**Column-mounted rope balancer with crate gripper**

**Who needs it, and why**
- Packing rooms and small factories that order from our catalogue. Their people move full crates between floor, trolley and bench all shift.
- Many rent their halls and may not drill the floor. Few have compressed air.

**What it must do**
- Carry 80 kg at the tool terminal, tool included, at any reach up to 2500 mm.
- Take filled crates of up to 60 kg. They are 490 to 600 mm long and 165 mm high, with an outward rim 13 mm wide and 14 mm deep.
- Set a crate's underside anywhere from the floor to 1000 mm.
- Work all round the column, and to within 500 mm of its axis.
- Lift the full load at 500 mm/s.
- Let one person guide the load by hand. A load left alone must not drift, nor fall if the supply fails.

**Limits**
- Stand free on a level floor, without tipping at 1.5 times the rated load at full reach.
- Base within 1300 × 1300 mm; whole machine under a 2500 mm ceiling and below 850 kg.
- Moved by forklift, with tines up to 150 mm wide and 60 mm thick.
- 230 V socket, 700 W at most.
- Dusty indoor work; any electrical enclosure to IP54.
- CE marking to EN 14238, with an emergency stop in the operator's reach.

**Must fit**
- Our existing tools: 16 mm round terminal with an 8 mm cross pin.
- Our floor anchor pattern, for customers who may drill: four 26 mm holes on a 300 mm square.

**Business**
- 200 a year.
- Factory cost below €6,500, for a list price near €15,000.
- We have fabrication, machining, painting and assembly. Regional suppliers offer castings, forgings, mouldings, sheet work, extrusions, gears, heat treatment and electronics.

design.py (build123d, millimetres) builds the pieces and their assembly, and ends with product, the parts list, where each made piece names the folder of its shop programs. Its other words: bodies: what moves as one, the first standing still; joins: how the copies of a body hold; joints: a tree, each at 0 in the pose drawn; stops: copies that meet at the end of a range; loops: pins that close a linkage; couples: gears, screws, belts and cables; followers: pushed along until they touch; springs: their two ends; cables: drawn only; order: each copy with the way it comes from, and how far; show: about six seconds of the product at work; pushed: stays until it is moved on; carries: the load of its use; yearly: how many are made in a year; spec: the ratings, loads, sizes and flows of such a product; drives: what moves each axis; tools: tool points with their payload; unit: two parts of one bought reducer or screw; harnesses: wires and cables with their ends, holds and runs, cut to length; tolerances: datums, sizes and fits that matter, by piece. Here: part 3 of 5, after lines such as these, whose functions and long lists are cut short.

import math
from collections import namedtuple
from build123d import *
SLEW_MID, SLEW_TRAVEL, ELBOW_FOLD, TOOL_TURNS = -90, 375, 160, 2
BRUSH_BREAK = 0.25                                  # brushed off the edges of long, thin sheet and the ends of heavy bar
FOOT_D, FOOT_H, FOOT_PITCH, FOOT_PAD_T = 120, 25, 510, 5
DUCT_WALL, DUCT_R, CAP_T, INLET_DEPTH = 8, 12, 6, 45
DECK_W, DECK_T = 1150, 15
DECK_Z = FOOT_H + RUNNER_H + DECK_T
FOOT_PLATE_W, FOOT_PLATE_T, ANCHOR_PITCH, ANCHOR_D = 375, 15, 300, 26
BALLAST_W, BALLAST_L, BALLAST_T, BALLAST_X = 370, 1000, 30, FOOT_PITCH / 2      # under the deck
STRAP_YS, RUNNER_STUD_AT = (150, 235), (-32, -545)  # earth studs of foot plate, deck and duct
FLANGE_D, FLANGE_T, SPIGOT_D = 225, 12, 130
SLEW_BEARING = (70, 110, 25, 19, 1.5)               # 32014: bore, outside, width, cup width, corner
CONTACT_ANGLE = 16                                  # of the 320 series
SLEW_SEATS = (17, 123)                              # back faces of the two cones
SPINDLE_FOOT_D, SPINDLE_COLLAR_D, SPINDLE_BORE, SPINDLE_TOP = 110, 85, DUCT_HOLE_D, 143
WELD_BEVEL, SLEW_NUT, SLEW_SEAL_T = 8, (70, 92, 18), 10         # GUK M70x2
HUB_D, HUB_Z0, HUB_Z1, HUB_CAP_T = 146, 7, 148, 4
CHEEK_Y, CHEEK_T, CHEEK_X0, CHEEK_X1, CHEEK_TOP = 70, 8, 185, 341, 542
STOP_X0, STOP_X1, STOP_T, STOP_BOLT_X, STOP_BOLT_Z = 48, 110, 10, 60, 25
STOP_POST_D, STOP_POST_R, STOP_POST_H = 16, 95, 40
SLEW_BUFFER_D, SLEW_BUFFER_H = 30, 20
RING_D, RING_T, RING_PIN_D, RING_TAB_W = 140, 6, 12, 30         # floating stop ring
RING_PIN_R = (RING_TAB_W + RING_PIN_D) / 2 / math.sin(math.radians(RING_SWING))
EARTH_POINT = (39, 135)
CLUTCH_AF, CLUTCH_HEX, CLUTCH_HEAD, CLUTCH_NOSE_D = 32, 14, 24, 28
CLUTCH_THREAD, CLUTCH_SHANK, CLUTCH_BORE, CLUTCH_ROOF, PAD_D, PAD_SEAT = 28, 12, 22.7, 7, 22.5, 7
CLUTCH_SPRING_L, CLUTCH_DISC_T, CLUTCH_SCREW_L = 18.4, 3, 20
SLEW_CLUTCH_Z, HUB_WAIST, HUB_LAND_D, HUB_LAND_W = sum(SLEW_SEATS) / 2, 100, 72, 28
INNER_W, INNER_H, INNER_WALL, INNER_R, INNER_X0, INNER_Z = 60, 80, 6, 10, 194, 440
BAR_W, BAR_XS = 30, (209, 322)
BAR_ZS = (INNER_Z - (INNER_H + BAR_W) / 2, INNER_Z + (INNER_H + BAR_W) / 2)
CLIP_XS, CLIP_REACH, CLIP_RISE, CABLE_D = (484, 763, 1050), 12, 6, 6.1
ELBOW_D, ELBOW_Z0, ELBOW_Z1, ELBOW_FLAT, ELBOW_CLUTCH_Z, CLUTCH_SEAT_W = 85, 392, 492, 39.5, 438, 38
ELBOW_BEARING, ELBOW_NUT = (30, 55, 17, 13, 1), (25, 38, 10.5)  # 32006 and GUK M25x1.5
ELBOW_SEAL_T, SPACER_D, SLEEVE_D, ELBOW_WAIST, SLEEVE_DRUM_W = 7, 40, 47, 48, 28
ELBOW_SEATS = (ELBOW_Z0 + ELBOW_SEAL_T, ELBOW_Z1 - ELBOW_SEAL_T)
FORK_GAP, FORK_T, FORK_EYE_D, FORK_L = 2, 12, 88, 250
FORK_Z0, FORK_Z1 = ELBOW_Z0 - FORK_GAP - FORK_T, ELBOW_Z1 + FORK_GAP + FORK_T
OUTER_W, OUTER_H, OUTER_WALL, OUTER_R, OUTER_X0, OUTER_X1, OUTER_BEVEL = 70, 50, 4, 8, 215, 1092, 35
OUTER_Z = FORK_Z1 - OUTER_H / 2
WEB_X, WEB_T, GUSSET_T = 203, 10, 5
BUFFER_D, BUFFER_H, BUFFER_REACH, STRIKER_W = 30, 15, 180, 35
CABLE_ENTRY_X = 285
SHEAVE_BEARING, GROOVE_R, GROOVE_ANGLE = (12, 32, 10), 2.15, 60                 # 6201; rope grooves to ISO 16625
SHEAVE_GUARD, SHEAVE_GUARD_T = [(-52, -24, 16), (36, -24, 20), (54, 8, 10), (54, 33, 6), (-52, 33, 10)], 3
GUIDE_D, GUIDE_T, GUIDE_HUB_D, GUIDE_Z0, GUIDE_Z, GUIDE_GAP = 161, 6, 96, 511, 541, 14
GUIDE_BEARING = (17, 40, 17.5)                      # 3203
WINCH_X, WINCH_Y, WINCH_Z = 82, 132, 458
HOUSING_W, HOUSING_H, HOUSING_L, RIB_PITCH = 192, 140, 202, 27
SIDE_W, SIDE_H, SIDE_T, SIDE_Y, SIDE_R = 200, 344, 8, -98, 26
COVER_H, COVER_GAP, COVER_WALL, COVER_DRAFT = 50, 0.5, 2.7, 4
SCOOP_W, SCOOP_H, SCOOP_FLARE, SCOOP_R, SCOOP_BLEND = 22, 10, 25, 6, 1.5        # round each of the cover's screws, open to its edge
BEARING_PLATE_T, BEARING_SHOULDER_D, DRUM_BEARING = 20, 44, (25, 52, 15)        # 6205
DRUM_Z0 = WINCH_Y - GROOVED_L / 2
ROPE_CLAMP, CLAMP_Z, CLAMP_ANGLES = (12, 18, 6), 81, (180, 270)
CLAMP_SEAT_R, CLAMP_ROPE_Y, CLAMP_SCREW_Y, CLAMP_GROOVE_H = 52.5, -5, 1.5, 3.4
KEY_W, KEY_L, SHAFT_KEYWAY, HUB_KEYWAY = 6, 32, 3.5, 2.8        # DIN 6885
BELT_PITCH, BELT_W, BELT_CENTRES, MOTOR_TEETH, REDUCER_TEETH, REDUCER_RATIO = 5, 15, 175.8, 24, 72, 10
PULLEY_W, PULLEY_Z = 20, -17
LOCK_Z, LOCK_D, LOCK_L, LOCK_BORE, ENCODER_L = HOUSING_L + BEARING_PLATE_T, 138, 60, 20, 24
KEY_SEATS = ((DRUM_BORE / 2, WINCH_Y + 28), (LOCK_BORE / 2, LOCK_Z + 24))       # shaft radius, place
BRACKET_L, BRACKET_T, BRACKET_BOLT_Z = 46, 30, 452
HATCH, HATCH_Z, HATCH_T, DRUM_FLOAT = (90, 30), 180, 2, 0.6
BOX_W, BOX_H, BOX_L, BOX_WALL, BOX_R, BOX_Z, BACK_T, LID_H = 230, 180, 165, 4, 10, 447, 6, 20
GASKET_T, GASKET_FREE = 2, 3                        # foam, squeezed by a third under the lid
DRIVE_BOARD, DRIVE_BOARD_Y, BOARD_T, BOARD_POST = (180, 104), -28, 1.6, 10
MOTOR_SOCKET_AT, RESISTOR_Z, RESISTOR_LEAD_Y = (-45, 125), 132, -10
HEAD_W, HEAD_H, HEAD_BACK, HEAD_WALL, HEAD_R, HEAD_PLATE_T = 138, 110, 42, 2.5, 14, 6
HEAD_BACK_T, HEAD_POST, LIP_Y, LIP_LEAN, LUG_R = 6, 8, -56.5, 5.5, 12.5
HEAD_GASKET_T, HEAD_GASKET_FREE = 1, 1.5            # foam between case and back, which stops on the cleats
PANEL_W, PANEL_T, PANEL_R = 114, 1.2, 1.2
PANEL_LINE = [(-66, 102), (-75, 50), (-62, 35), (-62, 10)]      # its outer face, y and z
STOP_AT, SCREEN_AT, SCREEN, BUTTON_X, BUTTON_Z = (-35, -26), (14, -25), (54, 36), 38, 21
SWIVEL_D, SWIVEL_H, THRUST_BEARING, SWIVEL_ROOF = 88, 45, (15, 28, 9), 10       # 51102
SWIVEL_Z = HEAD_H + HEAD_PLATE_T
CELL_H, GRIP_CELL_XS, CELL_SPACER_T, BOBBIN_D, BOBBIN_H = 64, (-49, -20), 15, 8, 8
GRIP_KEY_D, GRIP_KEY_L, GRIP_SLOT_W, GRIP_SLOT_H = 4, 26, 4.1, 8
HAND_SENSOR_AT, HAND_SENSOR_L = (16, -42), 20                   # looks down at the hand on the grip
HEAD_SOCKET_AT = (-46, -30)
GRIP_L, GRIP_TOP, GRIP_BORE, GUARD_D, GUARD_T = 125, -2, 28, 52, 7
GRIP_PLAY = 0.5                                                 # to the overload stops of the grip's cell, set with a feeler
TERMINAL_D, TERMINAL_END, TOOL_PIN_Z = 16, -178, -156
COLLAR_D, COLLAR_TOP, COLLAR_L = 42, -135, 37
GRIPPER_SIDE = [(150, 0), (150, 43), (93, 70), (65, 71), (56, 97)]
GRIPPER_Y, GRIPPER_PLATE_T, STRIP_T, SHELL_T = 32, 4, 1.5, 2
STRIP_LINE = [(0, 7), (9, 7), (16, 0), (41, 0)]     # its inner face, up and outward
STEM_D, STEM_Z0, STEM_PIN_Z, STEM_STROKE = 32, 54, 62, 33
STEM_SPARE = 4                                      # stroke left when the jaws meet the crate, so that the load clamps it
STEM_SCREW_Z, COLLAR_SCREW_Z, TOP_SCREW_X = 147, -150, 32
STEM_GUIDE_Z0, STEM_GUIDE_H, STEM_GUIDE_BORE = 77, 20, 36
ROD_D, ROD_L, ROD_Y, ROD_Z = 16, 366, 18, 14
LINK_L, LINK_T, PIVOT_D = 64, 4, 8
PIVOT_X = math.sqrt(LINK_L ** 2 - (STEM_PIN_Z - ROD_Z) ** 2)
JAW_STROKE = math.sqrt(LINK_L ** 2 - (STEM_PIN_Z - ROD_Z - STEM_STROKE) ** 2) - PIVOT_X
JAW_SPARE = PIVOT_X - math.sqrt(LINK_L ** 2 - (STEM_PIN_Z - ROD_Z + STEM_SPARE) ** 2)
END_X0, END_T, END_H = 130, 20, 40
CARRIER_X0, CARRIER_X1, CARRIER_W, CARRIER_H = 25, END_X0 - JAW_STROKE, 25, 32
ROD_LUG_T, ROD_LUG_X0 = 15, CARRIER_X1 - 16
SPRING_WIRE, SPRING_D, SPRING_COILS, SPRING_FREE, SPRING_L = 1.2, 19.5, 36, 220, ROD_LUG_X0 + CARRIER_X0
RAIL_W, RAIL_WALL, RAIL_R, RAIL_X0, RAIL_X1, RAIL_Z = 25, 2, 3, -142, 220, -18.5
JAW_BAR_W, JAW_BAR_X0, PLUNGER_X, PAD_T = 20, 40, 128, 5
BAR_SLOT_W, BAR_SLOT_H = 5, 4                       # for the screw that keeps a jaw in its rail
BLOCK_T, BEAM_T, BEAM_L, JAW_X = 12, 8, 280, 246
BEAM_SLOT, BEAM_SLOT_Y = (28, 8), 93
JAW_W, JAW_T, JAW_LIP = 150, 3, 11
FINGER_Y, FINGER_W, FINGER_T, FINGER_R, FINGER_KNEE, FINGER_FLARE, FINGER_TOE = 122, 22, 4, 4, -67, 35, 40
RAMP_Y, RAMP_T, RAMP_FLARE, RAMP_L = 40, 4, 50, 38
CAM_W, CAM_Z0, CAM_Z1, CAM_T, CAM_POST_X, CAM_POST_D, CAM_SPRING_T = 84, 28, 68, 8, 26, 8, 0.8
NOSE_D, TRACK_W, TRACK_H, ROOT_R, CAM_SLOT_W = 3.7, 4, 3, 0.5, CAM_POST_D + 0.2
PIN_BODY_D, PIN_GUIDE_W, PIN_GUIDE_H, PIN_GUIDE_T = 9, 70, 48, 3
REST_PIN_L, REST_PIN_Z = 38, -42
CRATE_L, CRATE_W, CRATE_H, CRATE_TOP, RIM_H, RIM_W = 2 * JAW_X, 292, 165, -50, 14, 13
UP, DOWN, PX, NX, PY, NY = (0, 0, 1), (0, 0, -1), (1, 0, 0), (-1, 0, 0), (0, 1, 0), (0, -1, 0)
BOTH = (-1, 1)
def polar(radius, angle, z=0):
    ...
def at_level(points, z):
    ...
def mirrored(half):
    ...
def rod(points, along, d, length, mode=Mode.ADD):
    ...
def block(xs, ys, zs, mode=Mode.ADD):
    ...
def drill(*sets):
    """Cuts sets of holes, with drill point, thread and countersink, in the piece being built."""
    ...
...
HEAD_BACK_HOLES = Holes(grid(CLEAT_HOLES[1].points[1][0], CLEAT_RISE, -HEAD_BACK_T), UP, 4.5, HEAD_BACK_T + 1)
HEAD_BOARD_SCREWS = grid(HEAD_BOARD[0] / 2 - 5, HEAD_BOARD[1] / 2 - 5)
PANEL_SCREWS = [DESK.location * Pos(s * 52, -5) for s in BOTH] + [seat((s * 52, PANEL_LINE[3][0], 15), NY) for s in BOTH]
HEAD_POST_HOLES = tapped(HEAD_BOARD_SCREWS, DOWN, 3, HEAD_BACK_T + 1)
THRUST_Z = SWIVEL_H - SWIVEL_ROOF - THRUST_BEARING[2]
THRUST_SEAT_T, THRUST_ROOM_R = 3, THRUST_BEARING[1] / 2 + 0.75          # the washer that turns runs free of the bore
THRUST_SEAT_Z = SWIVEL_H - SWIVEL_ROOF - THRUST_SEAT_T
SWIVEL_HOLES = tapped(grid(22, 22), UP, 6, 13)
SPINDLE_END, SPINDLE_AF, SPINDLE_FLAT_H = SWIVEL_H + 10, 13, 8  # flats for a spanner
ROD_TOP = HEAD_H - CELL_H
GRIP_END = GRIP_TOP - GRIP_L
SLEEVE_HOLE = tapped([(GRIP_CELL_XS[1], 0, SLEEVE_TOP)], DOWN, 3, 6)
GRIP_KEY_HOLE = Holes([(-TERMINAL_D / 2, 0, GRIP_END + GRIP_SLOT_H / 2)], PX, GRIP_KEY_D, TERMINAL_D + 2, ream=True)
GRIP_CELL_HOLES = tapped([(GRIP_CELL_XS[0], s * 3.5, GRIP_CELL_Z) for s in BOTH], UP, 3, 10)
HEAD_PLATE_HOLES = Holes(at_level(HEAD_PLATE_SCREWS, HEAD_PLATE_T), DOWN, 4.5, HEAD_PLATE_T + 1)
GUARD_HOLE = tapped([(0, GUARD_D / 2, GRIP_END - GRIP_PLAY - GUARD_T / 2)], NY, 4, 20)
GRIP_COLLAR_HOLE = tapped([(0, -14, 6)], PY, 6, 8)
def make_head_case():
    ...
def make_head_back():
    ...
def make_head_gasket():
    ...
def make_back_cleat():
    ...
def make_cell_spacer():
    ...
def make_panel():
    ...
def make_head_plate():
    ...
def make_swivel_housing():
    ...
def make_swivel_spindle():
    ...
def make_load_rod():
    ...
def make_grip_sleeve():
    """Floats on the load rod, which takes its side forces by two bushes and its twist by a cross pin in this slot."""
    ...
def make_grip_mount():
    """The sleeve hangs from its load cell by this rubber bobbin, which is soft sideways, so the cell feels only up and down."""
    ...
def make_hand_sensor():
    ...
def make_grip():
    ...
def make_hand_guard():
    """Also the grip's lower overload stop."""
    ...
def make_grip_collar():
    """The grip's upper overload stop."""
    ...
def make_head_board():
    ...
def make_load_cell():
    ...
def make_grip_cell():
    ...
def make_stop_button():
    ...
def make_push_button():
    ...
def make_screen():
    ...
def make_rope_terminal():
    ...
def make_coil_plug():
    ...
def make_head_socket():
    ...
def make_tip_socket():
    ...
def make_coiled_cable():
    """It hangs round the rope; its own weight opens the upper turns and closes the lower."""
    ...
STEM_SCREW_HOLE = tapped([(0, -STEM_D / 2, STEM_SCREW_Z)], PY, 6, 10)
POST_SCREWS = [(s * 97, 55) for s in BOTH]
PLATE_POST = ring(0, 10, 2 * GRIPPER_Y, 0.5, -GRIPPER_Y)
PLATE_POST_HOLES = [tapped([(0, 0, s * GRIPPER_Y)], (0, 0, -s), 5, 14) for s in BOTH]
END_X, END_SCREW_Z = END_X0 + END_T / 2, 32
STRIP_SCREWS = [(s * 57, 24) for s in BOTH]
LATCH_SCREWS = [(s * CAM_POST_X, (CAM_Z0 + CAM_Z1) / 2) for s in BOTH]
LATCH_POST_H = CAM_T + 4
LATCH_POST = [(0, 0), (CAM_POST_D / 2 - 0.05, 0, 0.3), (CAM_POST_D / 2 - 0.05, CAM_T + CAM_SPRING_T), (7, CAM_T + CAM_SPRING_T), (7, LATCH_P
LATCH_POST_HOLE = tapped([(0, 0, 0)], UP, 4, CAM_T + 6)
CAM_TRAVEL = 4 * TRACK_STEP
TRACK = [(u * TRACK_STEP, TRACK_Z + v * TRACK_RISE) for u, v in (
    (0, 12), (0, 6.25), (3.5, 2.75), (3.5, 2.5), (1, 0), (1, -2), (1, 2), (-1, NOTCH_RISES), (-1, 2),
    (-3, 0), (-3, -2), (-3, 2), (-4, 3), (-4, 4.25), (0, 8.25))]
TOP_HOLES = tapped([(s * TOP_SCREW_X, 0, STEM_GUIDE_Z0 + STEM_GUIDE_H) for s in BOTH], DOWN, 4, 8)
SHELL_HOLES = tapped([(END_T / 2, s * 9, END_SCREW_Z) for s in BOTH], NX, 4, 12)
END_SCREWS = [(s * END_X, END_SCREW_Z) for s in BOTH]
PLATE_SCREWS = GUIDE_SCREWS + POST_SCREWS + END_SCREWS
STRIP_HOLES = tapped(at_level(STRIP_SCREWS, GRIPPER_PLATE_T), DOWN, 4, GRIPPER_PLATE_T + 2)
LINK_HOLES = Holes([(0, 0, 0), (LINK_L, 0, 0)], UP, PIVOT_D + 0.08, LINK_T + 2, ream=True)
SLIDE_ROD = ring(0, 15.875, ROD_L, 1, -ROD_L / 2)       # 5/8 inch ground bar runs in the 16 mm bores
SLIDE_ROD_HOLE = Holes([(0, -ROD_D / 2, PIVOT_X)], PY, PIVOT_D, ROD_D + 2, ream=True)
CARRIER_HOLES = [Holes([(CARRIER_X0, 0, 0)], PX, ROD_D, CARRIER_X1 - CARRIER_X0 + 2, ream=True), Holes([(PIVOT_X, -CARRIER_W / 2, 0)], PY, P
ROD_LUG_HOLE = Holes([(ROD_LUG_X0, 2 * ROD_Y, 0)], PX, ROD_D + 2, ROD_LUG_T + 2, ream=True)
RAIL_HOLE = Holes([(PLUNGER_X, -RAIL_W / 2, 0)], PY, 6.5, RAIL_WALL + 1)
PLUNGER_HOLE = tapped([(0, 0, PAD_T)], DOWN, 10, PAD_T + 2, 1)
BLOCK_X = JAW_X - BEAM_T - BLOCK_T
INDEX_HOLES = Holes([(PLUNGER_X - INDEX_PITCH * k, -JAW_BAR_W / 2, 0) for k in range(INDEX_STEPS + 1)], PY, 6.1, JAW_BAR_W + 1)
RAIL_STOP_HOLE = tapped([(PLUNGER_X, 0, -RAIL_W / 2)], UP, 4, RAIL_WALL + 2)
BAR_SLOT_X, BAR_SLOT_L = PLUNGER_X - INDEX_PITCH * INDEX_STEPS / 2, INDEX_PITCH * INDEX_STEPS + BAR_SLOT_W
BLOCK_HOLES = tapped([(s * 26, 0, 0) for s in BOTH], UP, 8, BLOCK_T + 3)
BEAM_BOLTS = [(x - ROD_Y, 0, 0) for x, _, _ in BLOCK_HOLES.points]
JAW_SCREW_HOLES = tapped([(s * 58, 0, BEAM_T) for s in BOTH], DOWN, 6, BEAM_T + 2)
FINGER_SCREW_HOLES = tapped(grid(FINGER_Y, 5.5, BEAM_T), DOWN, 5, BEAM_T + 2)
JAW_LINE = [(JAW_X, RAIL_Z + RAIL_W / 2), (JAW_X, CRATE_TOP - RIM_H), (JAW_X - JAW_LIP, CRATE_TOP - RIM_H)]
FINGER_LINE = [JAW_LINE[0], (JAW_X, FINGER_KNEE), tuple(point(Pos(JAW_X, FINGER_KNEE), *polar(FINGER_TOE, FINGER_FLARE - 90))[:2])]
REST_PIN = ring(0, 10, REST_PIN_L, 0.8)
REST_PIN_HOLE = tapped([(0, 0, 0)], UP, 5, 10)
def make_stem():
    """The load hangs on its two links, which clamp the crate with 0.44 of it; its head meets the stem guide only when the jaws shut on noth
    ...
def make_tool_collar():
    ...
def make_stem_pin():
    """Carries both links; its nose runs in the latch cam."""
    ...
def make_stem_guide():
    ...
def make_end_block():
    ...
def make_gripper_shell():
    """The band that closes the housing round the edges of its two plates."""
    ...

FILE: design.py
def make_plate_post():
    return turned(PLATE_POST, *PLATE_POST_HOLES)


def gripper_plate(*more_screws):
    with BuildPart() as plate:
        extrude(outline(mirrored([(*p, SHELL_T) for p in GRIPPER_SIDE])), GRIPPER_PLATE_T)
        for points, d in ((PLATE_SCREWS, 5.5), *more_screws):
            rod(at_level(points, 0), UP, d, GRIPPER_PLATE_T, Mode.SUBTRACT)
        drill(STRIP_HOLES)
    return plate.part


def make_front_plate():
    return gripper_plate()


def make_rear_plate():
    return gripper_plate((LATCH_SCREWS, 4.5))


def make_strip():
    """A joggled skirt that stiffens the plate's lower edge."""
    with BuildPart() as strip:
        extrude(outline(folded(STRIP_LINE, STRIP_T, STRIP_T), Plane.YZ), GRIPPER_SIDE[0][0], both=True)
        lower, *_, upper = edges().filter_by(Axis.X).group_by(Axis.Y)
        chamfer(edges().filter_by(Plane.YZ) + lower + upper, BRUSH_BREAK)
        for points, d in ((STRIP_SCREWS, 4.5), (END_SCREWS, 11)):
            rod(at_level(points, 0), UP, d, STRIP_T, Mode.SUBTRACT)
    return strip.part


def make_toggle_link():
    with BuildPart() as link:
        with BuildSketch(), Locations((LINK_L / 2, 0)):
            SlotCenterToCenter(LINK_L, 18)
        extrude(amount=LINK_T)
        drill(LINK_HOLES)
    return link.part


def make_slide_rod():
    return turned(SLIDE_ROD, SLIDE_ROD_HOLE)


def make_carrier():
    low = RAIL_Z + RAIL_W / 2 - ROD_Z
    with BuildPart() as carrier:
        block((CARRIER_X0, CARRIER_X1), (-CARRIER_W / 2, CARRIER_W / 2), (low, low + CARRIER_H))
        drill(*CARRIER_HOLES)
    return carrier.part


def make_rod_lug():
    """Rides on the other jaw's rod, so that a jaw cannot roll about its own."""
    with BuildPart() as lug:
        block((ROD_LUG_X0, ROD_LUG_X0 + ROD_LUG_T), (CARRIER_W / 2, 2 * ROD_Y + CARRIER_W / 2), (-CARRIER_W / 2, CARRIER_W / 2))
        drill(ROD_LUG_HOLE)
    return lug.part


def make_jaw_spring():
    """The pair parts the jaws with 16 N, so that the head's own weight opens them; the gripper's weight shuts them with 40 N."""
    return make_bush(SPRING_D - 2 * SPRING_WIRE, SPRING_D, SPRING_L)


def make_rail():
    with BuildPart() as rail:
        extrude(rounded(RAIL_W, RAIL_W, RAIL_R, Plane.YZ.offset(RAIL_X0), RAIL_WALL), RAIL_X1 - RAIL_X0)
        drill(RAIL_HOLE, RAIL_STOP_HOLE)
    return rail.part


def make_rail_pad():
    with BuildPart() as pad:
        extrude(rounded(52, 19, 2), PAD_T)
    return pad.part


def make_plunger_pad():
    with BuildPart() as pad:
        add(make_rail_pad())
        drill(PLUNGER_HOLE)
    return pad.part


def make_jaw_bar():
    with BuildPart() as bar:
        block((JAW_BAR_X0, BLOCK_X), (-JAW_BAR_W / 2, JAW_BAR_W / 2), (-JAW_BAR_W / 2, JAW_BAR_W / 2))
        with BuildSketch(Plane((BAR_SLOT_X, 0, -JAW_BAR_W / 2))):
            SlotOverall(BAR_SLOT_L, BAR_SLOT_W)
        extrude(amount=BAR_SLOT_H, mode=Mode.SUBTRACT)
        drill(INDEX_HOLES)
    return bar.part


def make_clamp_block():
    with BuildPart() as clamp:
        extrude(rounded(72, 36, 3, Plane((0, 2, 0))), BLOCK_T)
        drill(BLOCK_HOLES)
    return clamp.part


def make_jaw_beam():
    with BuildPart() as beam:
        extrude(rounded(BEAM_L, RAIL_W, 3), BEAM_T)
        with BuildSketch(), Locations(*[(s * BEAM_SLOT_Y, 0) for s in BOTH]):
            SlotOverall(*BEAM_SLOT)
        extrude(amount=BEAM_T, mode=Mode.SUBTRACT)
        rod(BEAM_BOLTS, UP, 9, BEAM_T, Mode.SUBTRACT)
        drill(JAW_SCREW_HOLES, FINGER_SCREW_HOLES)
    return beam.part


def make_jaw():
    """Its lip reaches under the crate's rim."""
    with BuildPart() as jaw:
        extrude(outline(folded(JAW_LINE, JAW_T, JAW_T), Plane.XZ), JAW_W / 2, both=True)
        for points, d in ((BEAM_BOLTS, 9), (JAW_SCREW_HOLES.points, 6.6)):
            rod([(JAW_X, p[0], RAIL_Z) for p in points], PX, d, JAW_T, Mode.SUBTRACT)
    return jaw.part


def make_lip_ramp():
    """Takes the crate's rim over from the guide fingers and leads it past the tip of the lip."""
    tip = (JAW_X - JAW_LIP, CRATE_TOP - RIM_H - JAW_T)
    toe, back = Pos(*tip) * Rot(0, 0, RAMP_FLARE - 90), JAW_X + JAW_T
    with BuildPart() as ramp:
        extrude(outline([tip, *[(*point(toe, RAMP_L, v)[:2], 1.5) for v in (0, 5)], (back + 5, tip[1] - 6, 3), (back + 5, tip[1] + 18, 2), (back, tip[1] + 18), (back, tip[1])]), RAMP_T)
    return ramp.part


def make_guide_finger():
    with BuildPart() as finger:
        extrude(outline(folded(FINGER_LINE, FINGER_T, FINGER_R), Plane.XZ), FINGER_W / 2, both=True)
        rod([(JAW_X, 0, z) for z in (RAIL_Z - 5.5, RAIL_Z + 5.5, REST_PIN_Z)], PX, 5.5, FINGER_T, Mode.SUBTRACT)
    return finger.part


def make_rest_pin():
    return turned(REST_PIN, REST_PIN_HOLE)


def make_latch_cam():
    """A heart cam that the stem's pin shifts sideways, and friction keeps where it is left. Every second lift ends in its notch, with the jaws open.
    Its track, slots and faces run greased."""
    with BuildPart() as cam:
        block((-CAM_W / 2, CAM_W / 2), (CAM_Z0, CAM_Z1), (0, CAM_T))
        with BuildSketch(Plane.XY.offset(CAM_T)):
            for a, b in zip(TRACK, TRACK[1:]):
                SlotCenterPoint((Vector(a) + Vector(b)) / 2, b, TRACK_W)
        extrude(amount=-TRACK_H, mode=Mode.SUBTRACT)
        floor = faces().filter_by(Plane.XY).sort_by(Axis.Z)[1]
        fillet(floor.edges().filter_by(Axis.X, reverse=True), ROOT_R)
        with BuildSketch(), Locations(*LATCH_SCREWS):
            SlotCenterToCenter(2 * CAM_TRAVEL, CAM_SLOT_W)
        extrude(amount=CAM_T, mode=Mode.SUBTRACT)
    return cam.part


def make_latch_post():
    return turned(LATCH_POST, LATCH_POST_HOLE)


def make_pin_guide():
    """Its slot keeps the stem from twisting, so that the pin's nose runs straight in the latch cam."""
    with BuildPart() as guide:
        with BuildSketch():
            with Locations((0, CAM_Z0 + PIN_GUIDE_H / 2)):
                RectangleRounded(PIN_GUIDE_W, PIN_GUIDE_H, 3)
            SlotCenterPoint((0, CAM_Z0), (0, STEM_PIN_Z + STEM_SPARE + 1), PIN_BODY_D + 0.2, mode=Mode.SUBTRACT)
        extrude(amount=PIN_GUIDE_T)
        rod(at_level(LATCH_SCREWS, 0), UP, 4.5, PIN_GUIDE_T, Mode.SUBTRACT)
    return guide.part


def make_index_plunger():
    with BuildPart() as plunger:
        turn([(0, -15), (3, -15, 0.5), (3, -PAD_T), (5, -PAD_T), (5, 0), (6.5, 0), (6.5, 26), (0, 26)])
        with Locations((0, 0, 33)):
            Sphere(11.5)
    return plunger.part


def make_crate():
    length, width, floor = CRATE_L - 2 * RIM_W, CRATE_W - 2 * RIM_W, -CRATE_H
    with BuildPart() as crate:
        extrude(rounded(CRATE_L, CRATE_W, 10), -RIM_H)
        fillet(edges().filter_by(Axis.Z, reverse=True), 3)
        extrude(rounded(length, width, 5), floor)
        extrude(rounded(CRATE_L - 8, CRATE_W - 8, 3, Plane.XY.offset(floor)), 4)
        for z in (20, 33, 46, 113, 126):            # beads along the sides
            block((30 - length / 2, length / 2 - 30), (-width / 2 - 1.5, width / 2 + 1.5), (floor + z, floor + z + 5))
        extrude(rounded(length - 5, width - 5, 3), floor + 4, mode=Mode.SUBTRACT)
    return crate.part


# ================================================================ standard parts
CAP_HEADS = {3: (5.5, 2.5), 4: (7, 3), 5: (8.5, 4), 6: (10, 5), 8: (13, 6), 10: (16, 8), 12: (18, 10)}      # across, key
BUTTON_HEADS = {3: (5.7, 1.65, 2), 4: (7.6, 2.2, 2.5), 5: (9.5, 2.75, 3), 6: (10.5, 3.3, 4)}                # across, high, key
THIN_NUTS = {4: (7, 2.2), 8: (13, 4), 16: (24, 8)}                                                          # across flats, high
HEX_HEADS = {8: (13, 5.3), 10: (16, 6.4), 12: (18, 7.5), 16: (24, 10), 20: (30, 12.5)}                      # across flats, high
WASHERS = {4: (4.3, 9, 0.8), 8: (8.4, 16, 1.6), 10: (10.5, 20, 2), 12: (13, 24, 2.5), 20: (21, 37, 3)}


def hexagon(flats, z0, z1, mode=Mode.ADD):
    with BuildSketch(Plane.XY.offset(z0)) as section:
        RegularPolygon(flats / 2, 6, major_radius=False)
    extrude(section.sketch, z1 - z0, mode=mode)


def shank(d, length, top=0):
    return [(0, -length), (d / 2, -length, min(0.6, 0.12 * d)), (d / 2, top)]


def make_cap_screw(d, length):
    across, key = CAP_HEADS[d]
    with BuildPart() as screw:
        turn([*shank(d, length), (across / 2, 0), (across / 2, d, 0.09 * d), (0, d)])
        hexagon(key, 0.45 * d, d, Mode.SUBTRACT)
    return screw.part


def make_button_screw(d, length):
    across, high, key = BUTTON_HEADS[d]
    with BuildPart() as screw:
        turn([*shank(d, length), (across / 2, 0), (across / 2, 0.15 * high), (0.45 * across, 0.4 * high), (0.35 * across, 0.75 * high), (0.23 * across, high), (0, high)])
        hexagon(key, 0.4 * high, high, Mode.SUBTRACT)
    return screw.part


def make_sunk_screw(d, length):
    with BuildPart() as screw:
        turn([*shank(d, length, -0.62 * d), (1.12 * d, 0), (0, 0)])
        hexagon(round(0.62 * d), -0.44 * d, 0, Mode.SUBTRACT)
    return screw.part


def make_set_screw(d, length):
    with BuildPart() as screw:
        turn([*shank(d, length), (0, 0)])
        hexagon(d / 2, -0.4 * d, 0, Mode.SUBTRACT)
    return screw.part


def make_tapping_screw(d, length):
    with BuildPart() as screw:
        turn([(0, -length), (0.1 * d, -length), (d / 2, 0.8 * d - length), (d / 2, 0), (0.95 * d, 0), (0.95 * d, 0.83 * d, 0.33 * d), (0, 0.83 * d)])
        with Locations((0, 0, 0.83 * d)), PolarLocations(0, 2, angular_range=180):
            Box(d, 0.22 * d, 0.9 * d, mode=Mode.SUBTRACT)
    return screw.part


def make_hex_bolt(d, length):
    flats, high = HEX_HEADS[d]
    with BuildPart() as bolt:
        hexagon(flats, -length, high)
        turn([*shank(d, length), (0.6 * flats, 0, 0.09 * flats), (0.6 * flats, high, 0.09 * flats), (0, high)], Mode.INTERSECT)
    return bolt.part


def make_thin_nut(d):
    flats, high = THIN_NUTS[d]
    with BuildPart() as nut:
        hexagon(flats, 0, high)
        Hole(d / 2)
    return nut.part


def make_bush(bore, outside, length):
    return turned([(bore / 2, 0), (outside / 2, 0), (outside / 2, length), (bore / 2, length)])


def make_washer(d):
    return make_bush(*WASHERS[d])


def make_dowel(d, length):
    return turned(ring(0, d, length, 0.1 * d))


def make_spring_pin(d, length):
    # ISO 8752, closed up in its hole; free, it is slit and 0.4 to 0.8 oversize
    return turned(ring(0.6 * d, d, length, 0.06 * d))


def make_spacer(d, flats, length, stud):
    with BuildPart() as spacer:
        hexagon(flats, 0, length)
        turn([*shank(d, stud), (0, 0)])
        rod([(0, 0, length)], DOWN, d, 2.2 * d, Mode.SUBTRACT)
    return spacer.part


def make_locknut(bore, outside, width):
    with BuildPart() as nut:
        turn(ring(bore, outside, width, 0.8))
        with PolarLocations(outside / 2, 4):
            Box(5, 6, 2 * width, mode=Mode.SUBTRACT)
    return nut.part


def raceway(bore, outside, width, z):
    """The radius on which a taper bearing's rollers run in its cup."""
    return (bore + outside) / 4 + 1 + (width - z) * math.tan(math.radians(CONTACT_ANGLE))


def make_cone(bore, outside, width, cup, corner):
    """The inner ring of a taper roller bearing with its rollers, standing on its back face."""
    mid = (bore + outside) / 4
    rollers = [(raceway(bore, outside, width, z) - 0.01, z) for z in (width - cup, width - 1)]
    return turned([(bore / 2, 0, corner), (mid, 0, 0.5), (mid, width - cup), *rollers, (mid - 1, width - 1), (mid - 1, width), (bore / 2, width, 0.3)])


def make_cup(bore, outside, width, cup, corner):
    return turned([(outside / 2, width - cup, 0.4), (outside / 2, width, corner), *[(raceway(bore, outside, width, z), z) for z in (width, width - cup)]])


def make_inner_ring(bore, outside, width):
    return turned(ring(bore, bore + 0.32 * (outside - bore), width))


def make_outer_ring(bore, outside, width):
    return turned(ring(bore + 0.32 * (outside - bore) + 0.04, outside, width))

def make_lip_seal(shaft, outside, width):
    a, b = shaft / 2, outside / 2
    return turned([(a + 0.5, 0), (b, 0, 0.4), (b, width, 0.4), (b - 1.5, width), (b - 1.5, 1.5), (a + 2, 1.5), (a + 2, width - 1), (a, width - 2)])


def make_circlip():
    with BuildPart() as clip:
        add(make_bush(16.2, 21, 1))
        block((0, 12), (-1, 1), (0, 1), Mode.SUBTRACT)
    return clip.part


def make_gland():
    with BuildPart() as gland:
        turn([(0, -8), (6, -8), (6, 5.5), (8.4, 5.5), (8.4, 16), (6, 22), (0, 22)])
        hexagon(15, 0, 3.5)
        Hole(CABLE_D / 2 + 0.05)
    return gland.part


def make_cable_clip():
    with BuildPart() as clip:
        block((-6, 6), (-CLIP_REACH, 6), (0, 2))
        rod([(-6, -CLIP_REACH, CLIP_RISE)], PX, 2 * CLIP_RISE - 0.5, 12)
        rod([(-6, -CLIP_REACH, CLIP_RISE)], PX, CABLE_D, 12, Mode.SUBTRACT)
        Hole(2.75)
    return clip.part


def make_buffer(d, high, stud, stud_l):
    return turned([(0, -stud_l), (stud / 2, -stud_l), (stud / 2, 0), (d / 2, 0), (d / 2, high), (0, high)])


def make_tool_pin():
    with BuildPart() as pin:
        turn([(0, -COLLAR_D - 8), (4, -COLLAR_D - 8, 1), (4, 0), (7, 0), (7, 3, 0.6), (0, 3)])
        rod([(0, -5, -COLLAR_D - 1.3)], PY, 2.5, 10, Mode.SUBTRACT)
    return pin.part


def make_split_ring():
    with BuildPart() as split_ring:
        Torus(11, 0.75)
    return split_ring.part


# ================================================================ assembly
FEET = [Pos(i * FOOT_PITCH, j * FOOT_PITCH, 0) for i in (-1, 0, 1) for j in BOTH]
SLEW_RACES = [Pos(0, 0, SLEW_SEATS[0]), Pos(0, 0, SLEW_SEATS[1]) * FLIP]
ELBOW_RACES = [Pos(0, 0, ELBOW_SEATS[0]), Pos(0, 0, ELBOW_SEATS[1]) * FLIP]
CHEEK_SEATS = [JIB * seat((x, s * (CHEEK_Y + CHEEK_T), z), (0, s, 0)) for s in BOTH for x, z in CHEEK_BOLTS]
STOP_BLOCKS = [JIB * Plane((0, s * CHEEK_Y, STOP_BOLT_Z), x_dir=PX, z_dir=(0, -s, 0)).location for s in BOTH]
EARTH_SEAT = JIB * seat((EARTH_POINT[0], CHEEK_Y + CHEEK_T, EARTH_POINT[1]), PY)
EARTH_STUDS = [*[BOX * Pos(p) for p in EARTH_STUD_HOLES.points], INLET * Pos(INLET_EARTH_HOLE.points[0]) * Rot(0, 180, 0), Pos(*RUNNER_STUD_AT, FOOT_H + DUCT_WALL),
               *[Pos(0, 0, DECK_Z) * Pos(h.points[0]) for h in (PLATE_EARTH_HOLE, DECK_EARTH_HOLE)]]
CLIPS = [JIB * place * Rot(0, 180, 0) for place in [Pos(x, 0, BAR_ZS[0]) * Pos(*point(UPRIGHT, *BAR_CLIP_HOLE.points[0])) for x in BAR_XS] + [Pos(x, y, z + INNER_Z) for x, y, z in CLIP_HOLES.points]]
COLLARS = [SHEAVES[2], SHEAVES[2] * Rot(0, 180, 0)]
ROPE_CLAMPS = [WINCH * Plane(polar(CLAMP_SEAT_R, a, DRUM_Z0 + CLAMP_Z), x_dir=polar(1, a + 90), z_dir=polar(1, a)).location for a in CLAMP_ANGLES]
RESISTOR = BOX * Pos(-BOX_W / 2, 0, RESISTOR_Z)
MOTOR_SOCKET = BOX * Pos(MOTOR_SOCKET_HOLE.points[0]) * Rot(-90, 0, 0)
GRIP_COLLAR = HEAD * Pos(0, 0, SLEEVE_TOP + GRIP_PLAY)
SIDES = [jaw * Pos(0, -GRIPPER_Y, 0) * UPRIGHT for jaw in JAWS]
LATCH = GRIPPER * Pos(0, GRIPPER_Y, 0) * UPRIGHT
LATCH_POSTS = [LATCH * Pos(*p) for p in LATCH_SCREWS]
RODS = [jaw * Pos(0, -ROD_Y, ROD_Z) for jaw in JAWS]
LUGS = [place * seat(ROD_LUG_HOLE.points[0], PX) for place in RODS]
RAILS = [jaw * Pos(0, -ROD_Y, RAIL_Z) for jaw in JAWS]
BEAMS = [jaw * Plane((JAW_X - BEAM_T, 0, RAIL_Z), x_dir=PY, z_dir=PX).location for jaw in JAWS]
FINGERS = [jaw * Pos(0, s * FINGER_Y, 0) for jaw in JAWS for s in BOTH]
LINK_SLOPE = math.degrees(math.acos(PIVOT_X / LINK_L))
LINK_RANGE = [LINK_SLOPE - math.degrees(math.acos((PIVOT_X + stroke) / LINK_L)) for stroke in (-JAW_SPARE, JAW_STROKE)]


def lay(piece, places, frame=FLOOR, then=FLOOR):
    """Copies of one piece at several places of a frame."""
    return [frame * place * then * piece for place in places]


if __name__ == "__main__":
    assembly = Compound(children=[
        Pos(0, 0, DECK_Z) * make_deck(),  # Deck-1
        *lay(make_outer_runner(), [Pos(s * FOOT_PITCH, 0, FOOT_H) for s in BOTH]),  # Outer runner
        Pos(0, 0, FOOT_H) * make_duct_runner(),  # Duct runner-1
        INLET * make_inlet_cap(),  # Inlet cap-1
        *lay(make_button_screw(4, 12), seats(CAP_HOLES, 0), INLET),  # Inlet cap screw
        Rot(0, 0, 180) * INLET * make_runner_cap(),  # Runner cap-1
        INLET * Pos(0, 0, CAP_T) * make_mains_inlet(),  # Mains inlet-1
        *lay(make_cap_screw(3, 8), seats(INLET_HOLES, 3), INLET),  # Inlet screw
        *lay(make_levelling_foot(), FEET),  # Levelling foot
        *lay(turned(ring(0, FOOT_D, FOOT_PAD_T, 1)), FEET),  # Foot pad
        *lay(make_thin_nut(16), FEET, then=Pos(0, 0, FOOT_H - 8)),  # Foot nut
        Pos(0, 0, DECK_Z) * make_foot_plate(),  # Foot plate-1
        *lay(make_duct_bush(), [Pos(0, 0, DECK_Z - DECK_T), TOP * Pos(0, 0, -2 * FLANGE_T) * FLIP]),  # Duct bush
        *lay(make_ballast_plate(), [FLOOR, Rot(0, 0, 180)], then=Pos(BALLAST_X, 0, DECK_Z - DECK_T)),  # Ballast plate
        *lay(make_washer(20), seats(ANCHOR_HOLES, DECK_Z + FOOT_PLATE_T)),  # Anchor washer
        *lay(make_hex_bolt(20, 50), seats(ANCHOR_HOLES, DECK_Z + FOOT_PLATE_T + 3)),  # Anchor bolt
        Pos(0, 0, DECK_Z + FOOT_PLATE_T) * make_column(),  # Column-1
        TOP * Pos(0, 0, -2 * FLANGE_T) * make_column_plate(),  # Column plate-1
        TOP * make_arm_flange(),  # Arm flange-1
        *lay(make_washer(10), seats(FLANGE_HOLES, FLANGE_T), TOP),  # Flange washer
        *lay(make_cap_screw(10, 25), seats(FLANGE_HOLES, FLANGE_T + 2), TOP),  # Flange screw
        TOP * make_slew_spindle(),  # Slew spindle-1
        TOP * Pos(polar(-RING_PIN_R, SLEW_MID, RING_T - 16)) * make_spring_pin(RING_PIN_D, 16),  # Ring dowel-1
        JIB * make_stop_ring(),  # Stop ring-1
        JIB * Pos(STOP_POST_R, 0, 0) * make_stop_post(),  # Stop post-1
        *lay(make_cone(*SLEW_BEARING), SLEW_RACES, TOP),  # Slew bearing cone
        *lay(make_cup(*SLEW_BEARING), SLEW_RACES, JIB),  # Slew bearing cup
        TOP * Pos(0, 0, SLEW_SEATS[1]) * make_locknut(*SLEW_NUT),  # Slew locknut-1
        JIB * Pos(0, 0, HUB_Z0) * make_lip_seal(SPINDLE_COLLAR_D, SLEW_BEARING[1], SLEW_SEAL_T),  # Slew seal-1
        *lay(make_lip_seal(SLEW_BEARING[0], HUB_WAIST, SLEW_SEAL_T), [FLIP, FLOOR], JIB * Pos(0, 0, SLEW_CLUTCH_Z), Pos(0, 0, HUB_LAND_W / 2)),  # Slew grease seal
        JIB * make_slew_hub(),  # Slew hub-1
        JIB * Pos(0, 0, HUB_Z1) * make_hub_cap(),  # Hub cap-1
        *lay(make_button_screw(5, 12), seats(HUB_CAP_HOLES, HUB_CAP_T), JIB),  # Hub cap screw
        JIB * Pos(0, 0, HUB_Z1 + HUB_CAP_T) * make_gland(),  # Hub gland-1
        *lay(make_cheek(), [Pos(0, -CHEEK_Y, 0), Pos(0, CHEEK_Y + CHEEK_T, 0)], JIB, UPRIGHT),  # Cheek
        *lay(make_stop_block(), STOP_BLOCKS),  # Stop block
        *lay(make_buffer(SLEW_BUFFER_D, SLEW_BUFFER_H, 8, 8), STOP_BLOCKS, then=seats(SLEW_BUFFER_HOLE, 0)[0]),  # Slew buffer
        *lay(make_hex_bolt(10, 20), STOP_BLOCKS, then=seats(STOP_HOLE, CHEEK_T)[0]),  # Stop bolt
        EARTH_SEAT * make_washer(8),  # Earth washer-1
        EARTH_SEAT * Pos(0, 0, 1.6) * make_cap_screw(8, 10),  # Earth screw-1
        *lay(make_clutch_bush(), CLUTCHES),  # Clutch bush
        *lay(make_clutch_disc(), CLUTCHES, then=Pos(0, 0, CLUTCH_SPRING_L - PAD_SEAT)),  # Clutch disc
        *lay(make_bush(11.2, PAD_D, CLUTCH_SPRING_L), CLUTCHES, then=Pos(0, 0, -PAD_SEAT)),  # Clutch spring
        *lay(make_hex_bolt(8, CLUTCH_SCREW_L), CLUTCHES, then=Pos(0, 0, CLUTCH_SPRING_L - PAD_SEAT + CLUTCH_DISC_T + CLUTCH_SCREW_L)),  # Clutch screw
        *lay(make_thin_nut(8), CLUTCHES, then=Pos(0, 0, CLUTCH_HEAD)),  # Clutch nut
        JIB * Pos(0, 0, SLEW_CLUTCH_Z) * Rot(0, 0, 180) * make_slew_pad(),  # Slew pad-1
        KNUCKLE * Pos(0, 0, ELBOW_CLUTCH_Z) * Rot(0, 0, 180) * make_elbow_pad(),  # Elbow pad-1
        JIB * Pos(0, 0, INNER_Z) * make_inner_link(),  # Inner link-1
        *lay(make_cross_bar(), [Pos(x, 0, z) for z in BAR_ZS for x in BAR_XS], JIB, UPRIGHT),  # Cross bar
        *lay(make_washer(12), CHEEK_SEATS),  # Cheek washer
        *lay(make_hex_bolt(12, 30), CHEEK_SEATS, then=Pos(0, 0, 2.5)),  # Cheek bolt
        *lay(make_cable_clip(), CLIPS),  # Cable clip
        *lay(make_button_screw(5, 10), CLIPS, then=Pos(0, 0, 2)),  # Clip screw
        SWITCH * make_slack_switch(),  # Slack switch-1
        SWITCH * make_slack_lever(),  # Slack lever-1
        *lay(make_cap_screw(4, 20), seats(SWITCH_HOLES, INNER_Z + 14), JIB),  # Switch screw
        KNUCKLE * make_elbow_housing(),  # Elbow housing-1
        *lay(make_set_screw(6, 8), [seats(h, 0)[0] for h in GREASE_HOLES], KNUCKLE),  # Grease plug
        *lay(make_cup(*ELBOW_BEARING), ELBOW_RACES, KNUCKLE),  # Elbow bearing cup
        *lay(make_cone(*ELBOW_BEARING), ELBOW_RACES, ARM),  # Elbow bearing cone
        *lay(make_lip_seal(SPACER_D, ELBOW_BEARING[1], ELBOW_SEAL_T), ELBOW_RACES, KNUCKLE, Pos(0, 0, -ELBOW_SEAL_T)),  # Elbow seal
        ARM * Pos(0, 0, ELBOW_SEATS[1]) * make_elbow_spacer(),  # Elbow spacer-1
        ARM * make_fork_bush(),  # Fork bush-1
        ARM * Pos(0, 0, ELBOW_SHOULDERS[0]) * make_brake_sleeve(),  # Brake sleeve-1
        *lay(make_lip_seal(SPACER_D, ELBOW_WAIST, 4), [FLIP, FLOOR], KNUCKLE * Pos(0, 0, ELBOW_CLUTCH_Z), Pos(0, 0, SLEEVE_DRUM_W / 2 + 1)),  # Elbow grease seal
        ARM * make_elbow_pin(),  # Elbow pin-1
        ARM * Pos(0, 0, ELBOW_NUT_Z) * FLIP * make_locknut(*ELBOW_NUT),  # Elbow locknut-1
        ARM * seat((-ELBOW_BEARING[0] / 2 - 25, 0, FORK_Z1 - FORK_T / 2), NX) * make_set_screw(6, 25),  # Pin screw-1
        ARM * Pos(0, 0, FORK_Z1 - FORK_T) * make_upper_fork(),  # Upper fork-1
        ARM * Pos(0, 0, FORK_Z0) * make_lower_fork(),  # Lower fork-1
        ARM * make_fork_web(),  # Fork web-1
        ARM * Pos(0, 0, INNER_Z) * make_elbow_striker(),  # Elbow striker-1
        *lay(make_buffer(BUFFER_D, BUFFER_H, 8, 8), [seats(h, 0)[0] for h in BUFFER_HOLES], JIB * Pos(0, 0, INNER_Z)),  # Buffer
        *lay(make_gusset(), [Pos(0, -OUTER_W / 2, 0), Pos(0, OUTER_W / 2 + GUSSET_T, 0)], ARM, UPRIGHT),  # Gusset
        ARM * Pos(0, 0, OUTER_Z) * make_outer_link(),  # Outer link-1
        ARM * Pos(CABLE_ENTRY_X, 0, TUBE_Z0) * FLIP * make_gland(),  # Link gland-1
        ARM * make_hood(),  # Hood-1
        SHEAVES[2] * make_tip_axle(),  # Tip axle-1
        *lay(make_axle_collar(), COLLARS),  # Axle collar
        *lay(make_spring_pin(COLLAR_HOLE.d, 22), COLLARS, then=seat(COLLAR_HOLE.points[0], NY)),  # Collar pin
        *lay(make_sheave_guard(), [Pos(0, 0, GUARD_SEAT), Pos(0, 0, -GUARD_SEAT - SHEAVE_GUARD_T)], SHEAVES[2]),  # Sheave guard
        *lay(make_spring_pin(6, 110), [seat((x, -55, z), PY) for x, _, z in KEEPER_PIN_HOLES[0].points], ARM),  # Keeper pin
        TIP_SOCKET * make_tip_socket(),  # Tip socket-1
        *lay(make_button_screw(4, 12), seats(NOSE_HOLES, 0), ARM),  # Nose screw
        GUIDE * make_guide_carrier(),  # Guide carrier-1
        ARM * Pos(0, 0, GUIDE_Z0) * make_inner_ring(*GUIDE_BEARING),  # Guide bearing inner-1
        GUIDE * Pos(0, 0, GUIDE_Z0) * make_outer_ring(*GUIDE_BEARING),  # Guide bearing outer-1
        ARM * Pos(0, 0, CIRCLIP_Z) * make_circlip(),  # Circlip-1
        GUIDE * Pos(0, 0, GUIDE_Z1 + GUIDE_GAP) * make_guide_lid(),  # Guide lid-1
        *lay(make_sunk_screw(8, 30), seats(GUIDE_HOLES, GUIDE_GAP + GUIDE_T), GUIDE),  # Guide screw
        *lay(make_sheave_bush(), [place * side for side in (FLIP, FLOOR) for place in SHEAVES[:2]]),  # Sheave bush
        *lay(make_guide_sheave(), SHEAVES[:2]),  # Guide sheave
        SHEAVES[2] * make_tip_sheave(),  # Tip sheave-1
        *lay(make_inner_ring(*SHEAVE_BEARING), SHEAVES, then=Pos(0, 0, -5)),  # Sheave bearing inner
        *lay(make_outer_ring(*SHEAVE_BEARING), SHEAVES, then=Pos(0, 0, -5)),  # Sheave bearing outer
        WINCH * make_drum_housing(),  # Drum housing-1
        *lay(make_winch_bracket(), [Pos(HOUSING_W / 2, 0, z) for z in BRACKET_ZS], WINCH),  # Winch bracket
        *lay(make_cap_screw(8, 60), seats(MOUNT_HOLES, BRACKET_L), WINCH),  # Bracket screw
        WINCH * make_side_plate(),  # Side plate-1
        *lay(make_cap_screw(6, 20), seats(END_HOLES[0], SIDE_T), WINCH),  # Side screw
        WINCH * Pos(0, 0, HOUSING_L) * make_bearing_plate(),  # Bearing plate-1
        *lay(make_cap_screw(6, 30), seats(END_HOLES[1], BEARING_PLATE_T), WINCH),  # Bearing plate screw
        *lay(make_dowel(5, 16), seats(DOWEL_HOLES[0], -9) + seats(DOWEL_HOLES[1], -9), WINCH),  # Housing dowel
        WINCH * Plane((HOUSING_W / 2 + KEEPER_T, ROPE_SLOT_Y, WINCH_Y), x_dir=UP, z_dir=NX).location * make_rope_guide(),  # Rope guide-1
        *lay(make_button_screw(4, 16), seats(ROPE_GUIDE_HOLES, KEEPER_T), WINCH),  # Rope guide screw
        *lay(make_rope_keeper(), [Plane((0, s * 64, WINCH_Y), x_dir=UP, z_dir=(0, -s, 0)).location for s in BOTH], WINCH),  # Rope keeper
        *lay(make_button_screw(3, 12), seats(KEEPER_SCREWS[0], 0) + seats(KEEPER_SCREWS[1], 0), WINCH),  # Keeper screw
        WINCH * Pos(0, HOUSING_H / 2 + HATCH_T, HATCH_Z) * UPRIGHT * make_rope_hatch(),  # Rope hatch-1
        *lay(make_button_screw(4, 8), seats(HATCH_HOLES, HATCH_T), WINCH),  # Hatch screw
        MOTOR * make_motor(),  # Motor-1
        MOTOR * make_motor_shaft(),  # Motor shaft-1
        *lay(make_washer(8), seats(MOTOR_HOLES, SIDE_T), MOTOR),  # Motor washer
        *lay(make_cap_screw(8, 20), seats(MOTOR_HOLES, SIDE_T + 1.6), MOTOR),  # Motor screw
        WINCH * make_reducer(),  # Reducer-1
        WINCH * make_reducer_input(),  # Reducer input-1
        WINCH * make_reducer_output(),  # Reducer output-1
        *lay(make_cap_screw(6, 16), seats(REDUCER_HOLES, SIDE_T), WINCH),  # Reducer screw
        PULLEYS[0] * make_pulley(MOTOR_TEETH),  # Motor pulley-1
        PULLEYS[1] * make_pulley(REDUCER_TEETH),  # Reducer pulley-1
        *lay(make_set_screw(5, 5), PULLEYS, then=seats(PULLEY_SCREW, -1)[0]),  # Pulley screw
        WINCH * Pos(0, 0, PULLEY_Z - (PULLEY_W + BELT_W) / 2) * make_belt(),  # Belt-1
        WINCH * Pos(0, 0, DRUM_Z0) * make_drum(),  # Drum-1
        *lay(make_rope_clamp(), ROPE_CLAMPS),  # Rope clamp
        *lay(make_button_screw(5, 16), ROPE_CLAMPS, then=seats(ROPE_CLAMP_HOLE, 0)[0]),  # Rope screw
        WINCH * make_drum_shaft(),  # Drum shaft-1
        *lay(make_key(), [Pos(r - SHAFT_KEYWAY, 0, z) for r, z in KEY_SEATS], WINCH),  # Key
        WINCH * Pos(0, 0, HOUSING_L) * make_inner_ring(*DRUM_BEARING),  # Drum bearing inner-1
        WINCH * Pos(0, 0, HOUSING_L) * make_outer_ring(*DRUM_BEARING),  # Drum bearing outer-1
        WINCH * Pos(0, 0, LOCK_Z) * make_safety_lock(),  # Safety brake-1
        WINCH * Pos(0, 0, LOCK_Z) * make_lock_hub(),  # Brake hub-1
        *lay(make_cap_screw(6, 70), seats(LOCK_HOLES, HOUSING_L + LOCK_L), WINCH),  # Brake screw
        WINCH * Pos(0, 0, LOCK_Z + LOCK_L) * make_drum_encoder(),  # Drum encoder-1
        WINCH * Pos(0, 0, LOCK_Z + LOCK_L) * make_encoder_hub(),  # Encoder hub-1
        *lay(make_cap_screw(3, 8), seats(ENCODER_HOLES, LOCK_Z + 2), WINCH),  # Encoder screw
        *lay(make_spacer(5, 8, COVER_H - SCOOP_H, 8), seats(POST_HOLES, 0), WINCH),  # Cover post
        COVER * make_winch_cover(),  # Winch cover-1
        *lay(make_button_screw(5, 10), seats(COVER_HOLES, 0), COVER),  # Cover screw
        BOX * make_back_plate(),  # Back plate-1
        BOX * make_control_case(),  # Control case-1
        *lay(make_sunk_screw(5, 16), seats(BOX_END_HOLES[0], BACK_T), BOX),  # Case screw
        *lay(make_cap_screw(6, 16), seats(BOX_MOUNT_HOLES, BACK_T), WINCH),  # Box screw
        BOX * Pos(0, 0, BACK_T) * make_power_supply(),  # Power supply-1
        *lay(make_cap_screw(4, 6), seats(PSU_HOLES, 2), BOX),  # Supply screw
        *lay(make_washer(4), EARTH_STUDS),  # Earth stud washer
        *lay(make_cap_screw(4, 6), EARTH_STUDS, then=Pos(0, 0, 0.8)),  # Earth stud
        *lay(make_spacer(3, 5.5, BOARD_POST, 5), seats(BOARD_POST_HOLES, 0), BOX),  # Board post
        DRIVE * make_drive_board(),  # Drive board-1
        *lay(make_cap_screw(3, 6), seats(BOARD_POST_HOLES, BOARD_POST + BOARD_T), BOX),  # Board screw
        *lay(make_gland(), seats(GLAND_HOLES, 0), BOX),  # Box gland
        MOTOR_SOCKET * make_motor_socket(),  # Motor socket-1
        RESISTOR * make_braking_resistor(),  # Braking resistor-1
        *lay(make_cap_screw(4, 6), seats(RESISTOR_HOLES, 2), BOX),  # Resistor screw
        *lay(make_spacer(5, 8, LID_H, 8), seats(BOX_END_HOLES[1], 0), BOX),  # Lid post
        LID * Pos(0, 0, -GASKET_T) * make_lid_gasket(),  # Lid gasket-1
        LID * make_control_lid(),  # Control lid-1
        *lay(make_bush(5.3, 10, 1), seats(LID_HOLES, 0), LID),  # Lid washer
        *lay(make_button_screw(5, 10), seats(LID_HOLES, 1), LID),  # Lid screw
        *lay(make_coil_plug(), [TIP_SOCKET * FLIP, HEAD * Pos(*HEAD_SOCKET_AT, SWIVEL_Z + 4)]),  # Coil plug
        HEAD * make_coiled_cable(),  # Coiled cable-1
        HEAD * Pos(0, 0, SWIVEL_Z + SPINDLE_END) * make_rope_terminal(),  # Rope terminal-1
        HEAD * Pos(0, 0, SWIVEL_Z + SPINDLE_END) * make_thin_nut(8),  # Terminal nut-1
        HEAD * Pos(0, 0, SWIVEL_Z) * make_swivel_spindle(),  # Swivel spindle-1
        HEAD * Pos(0, 0, SWIVEL_Z + THRUST_Z) * make_bush(*THRUST_BEARING[:2], THRUST_SEAT_Z - THRUST_Z),  # Thrust bearing race-1
        HEAD * Pos(0, 0, SWIVEL_Z + THRUST_SEAT_Z) * make_bush(16, THRUST_BEARING[1], THRUST_SEAT_T),  # Thrust bearing seat-1
        HEAD * Pos(0, 0, SWIVEL_Z) * make_swivel_housing(),  # Swivel housing-1
        *lay(make_cap_screw(6, 16), seats(SWIVEL_HOLES, HEAD_PLATE_T), HEAD * Pos(0, 0, SWIVEL_Z)),  # Swivel screw
        HEAD * Pos(0, 0, HEAD_H) * make_head_plate(),  # Head plate-1

        *lay(make_button_screw(4, 16), seats(HEAD_PLATE_HOLES, HEAD_H), HEAD),  # Head plate screw
        *lay(make_thin_nut(4), [Pos(x, y, HEAD_H - head_wall(y - 2)) for x, y in NUT_SCREWS], HEAD, FLIP),  # Head plate nut
        *lay(make_back_cleat(), [Pos(0, CLEAT_Y, HEAD_H / 2 + s * CLEAT_RISE) for s in BOTH], HEAD),  # Back cleat
        *lay(make_button_screw(4, 10), [Pos(x, y, 0) for x, y in CLEAT_SCREWS], HEAD, FLIP),  # Cleat screw
        *lay(make_button_screw(4, 12), seats(HEAD_BACK_HOLES, HEAD_POST), CARD),  # Back screw
        HEAD * Pos(*HEAD_SOCKET_AT, SWIVEL_Z) * make_head_socket(),  # Head socket-1
        HEAD * Pos(0, 0, ROD_TOP) * make_load_cell(),  # Load cell-1
        HEAD * Pos(0, 0, SWIVEL_Z) * make_cap_screw(12, 20),  # Cell screw-1
        HEAD * make_load_rod(),  # Load rod-1
        HEAD * make_head_case(),  # Head case-1
        CARD * Pos(0, 0, HEAD_GASKET_T - HEAD_POST) * make_head_gasket(),  # Head gasket-1
        CARD * Pos(0, 0, -HEAD_POST) * make_head_back(),  # Head back-1
        *lay(make_spacer(3, 5.5, HEAD_POST, HEAD_BACK_T), seats(HEAD_POST_HOLES, -HEAD_POST), CARD),  # Head board post
        CARD * make_head_board(),  # Head board-1
        *lay(make_cap_screw(3, 6), [Pos(x, y, BOARD_T) for x, y, _ in HEAD_BOARD_SCREWS], CARD),  # Head board screw
        HEAD * make_panel(),  # Panel-1
        *lay(make_tapping_screw(2.9, 9.5), PANEL_SCREWS, HEAD),  # Panel screw
        FACE * Pos(*STOP_AT) * make_stop_button(),  # Stop button-1
        FACE * Pos(*STOP_AT, -PANEL_T) * FLIP * make_bush(16, 20, 4),  # Stop button nut-1
        FACE * Pos(*SCREEN_AT) * make_screen(),  # Screen-1
        *lay(make_push_button(), [seat((s * BUTTON_X, PANEL_LINE[3][0], BUTTON_Z), NY) for s in BOTH], HEAD),  # Push button
        *lay(make_bush(12, 16, 3), [seat((s * BUTTON_X, PANEL_LINE[3][0] + PANEL_T, BUTTON_Z), PY) for s in BOTH], HEAD),  # Push button nut
        HEAD * make_cell_spacer(),  # Cell spacer-1
        HEAD * make_grip_cell(),  # Grip cell-1
        *lay(make_cap_screw(3, 25), seats(GRIP_CELL_HOLES, GRIP_CELL_Z), HEAD),  # Grip cell screw
        HEAD * seats(SLEEVE_HOLE, 0)[0] * make_grip_mount(),  # Grip mount-1
        HEAD * seats(SLEEVE_HOLE, BOBBIN_H + 10)[0] * make_cap_screw(3, 14),  # Sleeve screw-1
        HEAD * seat((-GRIP_KEY_L / 2, 0, GRIP_KEY_HOLE.points[0][2]), PX) * make_dowel(GRIP_KEY_D, GRIP_KEY_L),  # Grip key-1
        HEAD * Pos(*HAND_SENSOR_AT) * FLIP * make_hand_sensor(),  # Hand sensor-1
        HEAD * Pos(*HAND_SENSOR_AT, head_wall(HAND_SENSOR_AT[1] - 4)) * make_bush(8, 12, 3),  # Hand sensor nut-1
        HEAD * make_grip_sleeve(),  # Grip sleeve-1
        *lay(make_bush(TERMINAL_D + 0.04, 18, 15), [Pos(0, 0, GRIP_END + GRIP_SLOT_H), Pos(0, 0, SLEEVE_TOP) * FLIP], HEAD),  # Grip bush
        HEAD * Pos(0, 0, GRIP_TOP) * make_grip(),  # Grip-1
        HEAD * make_hand_guard(),  # Hand guard-1
        HEAD * seats(GUARD_HOLE, -2.01)[0] * make_set_screw(4, 16),  # Guard screw-1
        GRIP_COLLAR * make_grip_collar(),  # Grip collar-1
        GRIP_COLLAR * seats(GRIP_COLLAR_HOLE, 1.99)[0] * make_set_screw(6, 8),  # Grip collar screw-1
        HEAD * make_tool_collar(),  # Tool collar-1
        HEAD * seat((0, -STEM_D / 2 - 6, COLLAR_SCREW_Z), NY) * make_button_screw(6, 6),  # Tool collar screw-1
        HEAD * Pos(-COLLAR_D / 2, 0, TOOL_PIN_Z) * Rot(0, -90, 0) * make_tool_pin(),  # Tool pin-1
        HEAD * seat((COLLAR_D / 2 + 1.3, 0, TOOL_PIN_Z - 10.65), PX) * make_split_ring(),  # Split ring-1
        GRIPPER * make_stem(),  # Stem-1
        GRIPPER * seats(STEM_SCREW_HOLE, 0)[0] * make_button_screw(6, 6),  # Stem screw-1
        GRIPPER * seat((0, 0, STEM_PIN_Z), PY) * make_stem_pin(),  # Stem pin-1
        LATCH * make_latch_cam(),  # Latch cam-1
        *lay(make_latch_post(), LATCH_POSTS),  # Latch post
        *lay(make_bush(CAM_POST_D + 0.2, 14, CAM_SPRING_T), LATCH_POSTS, then=Pos(0, 0, CAM_T)),  # Latch spring
        *lay(make_button_screw(4, 10), LATCH_POSTS, then=seats(LATCH_POST_HOLE, GRIPPER_PLATE_T)[0]),  # Latch screw
        LATCH * Pos(0, 0, LATCH_POST_H) * make_pin_guide(),  # Pin guide-1
        *lay(make_button_screw(4, 8), LATCH_POSTS, then=Pos(0, 0, LATCH_POST_H + PIN_GUIDE_T)),  # Pin guide screw with thread lock
        GRIPPER * make_gripper_shell(),  # Gripper shell-1
        GRIPPER * make_stem_guide(),  # Stem guide-1
        GRIPPER * Pos(0, 0, STEM_GUIDE_Z0) * make_bush(STEM_D + 0.04, STEM_GUIDE_BORE, STEM_GUIDE_H),  # Stem bush-1
        *lay(make_button_screw(4, 8), seats(TOP_HOLES, SHELL_T), GRIPPER),  # Shell top screw
        *lay(make_end_block(), JAWS, then=Pos(END_X, 0, 0)),  # End block
        *lay(make_bush(ROD_D + 0.04, ROD_D + 2, END_T), [jaw * seat((END_X0, s * ROD_Y, ROD_Z), PX) for jaw in JAWS for s in BOTH]),  # Rod bush
        SIDES[0] * make_front_plate(),  # Front plate-1
        SIDES[1] * make_rear_plate(),  # Rear plate-1
        *lay(make_button_screw(5, 16), [side * Pos(*p, GRIPPER_PLATE_T) for side in SIDES for p in PLATE_SCREWS]),  # Plate screw
        *lay(make_plate_post(), [Pos(x, 0, z) for x, z in POST_SCREWS], GRIPPER, UPRIGHT),  # Plate post
        *lay(make_button_screw(4, 12), [jaw * place for jaw in JAWS for place in seats(SHELL_HOLES, END_X + SHELL_T)]),  # Shell screw
        *lay(make_strip(), SIDES, then=Pos(0, 0, GRIPPER_PLATE_T)),  # Strip
        *lay(make_button_screw(4, 6), [side * place for side in SIDES for place in seats(STRIP_HOLES, STRIP_T)]),  # Strip screw
        *lay(make_toggle_link(), JAWS, then=Pos(0, -0.25, STEM_PIN_Z) * UPRIGHT * Rot(0, 0, -LINK_SLOPE)),  # Toggle link
        *lay(make_slide_rod(), RODS, then=Rot(0, 90, 0)),  # Slide rod
        *lay(make_carrier(), RODS),  # Carrier
        *lay(make_dowel(PIVOT_D, 35), RODS, then=seat((PIVOT_X, -CARRIER_W / 2, 0), PY)),  # Pivot pin
        *lay(make_rod_lug(), RODS),  # Rod lug
        *lay(make_bush(ROD_D + 0.04, ROD_D + 2, ROD_LUG_T), LUGS),  # Lug bush
        *lay(make_jaw_spring(), LUGS, then=FLIP),  # Jaw spring
        *lay(make_rail(), RAILS),  # Rail
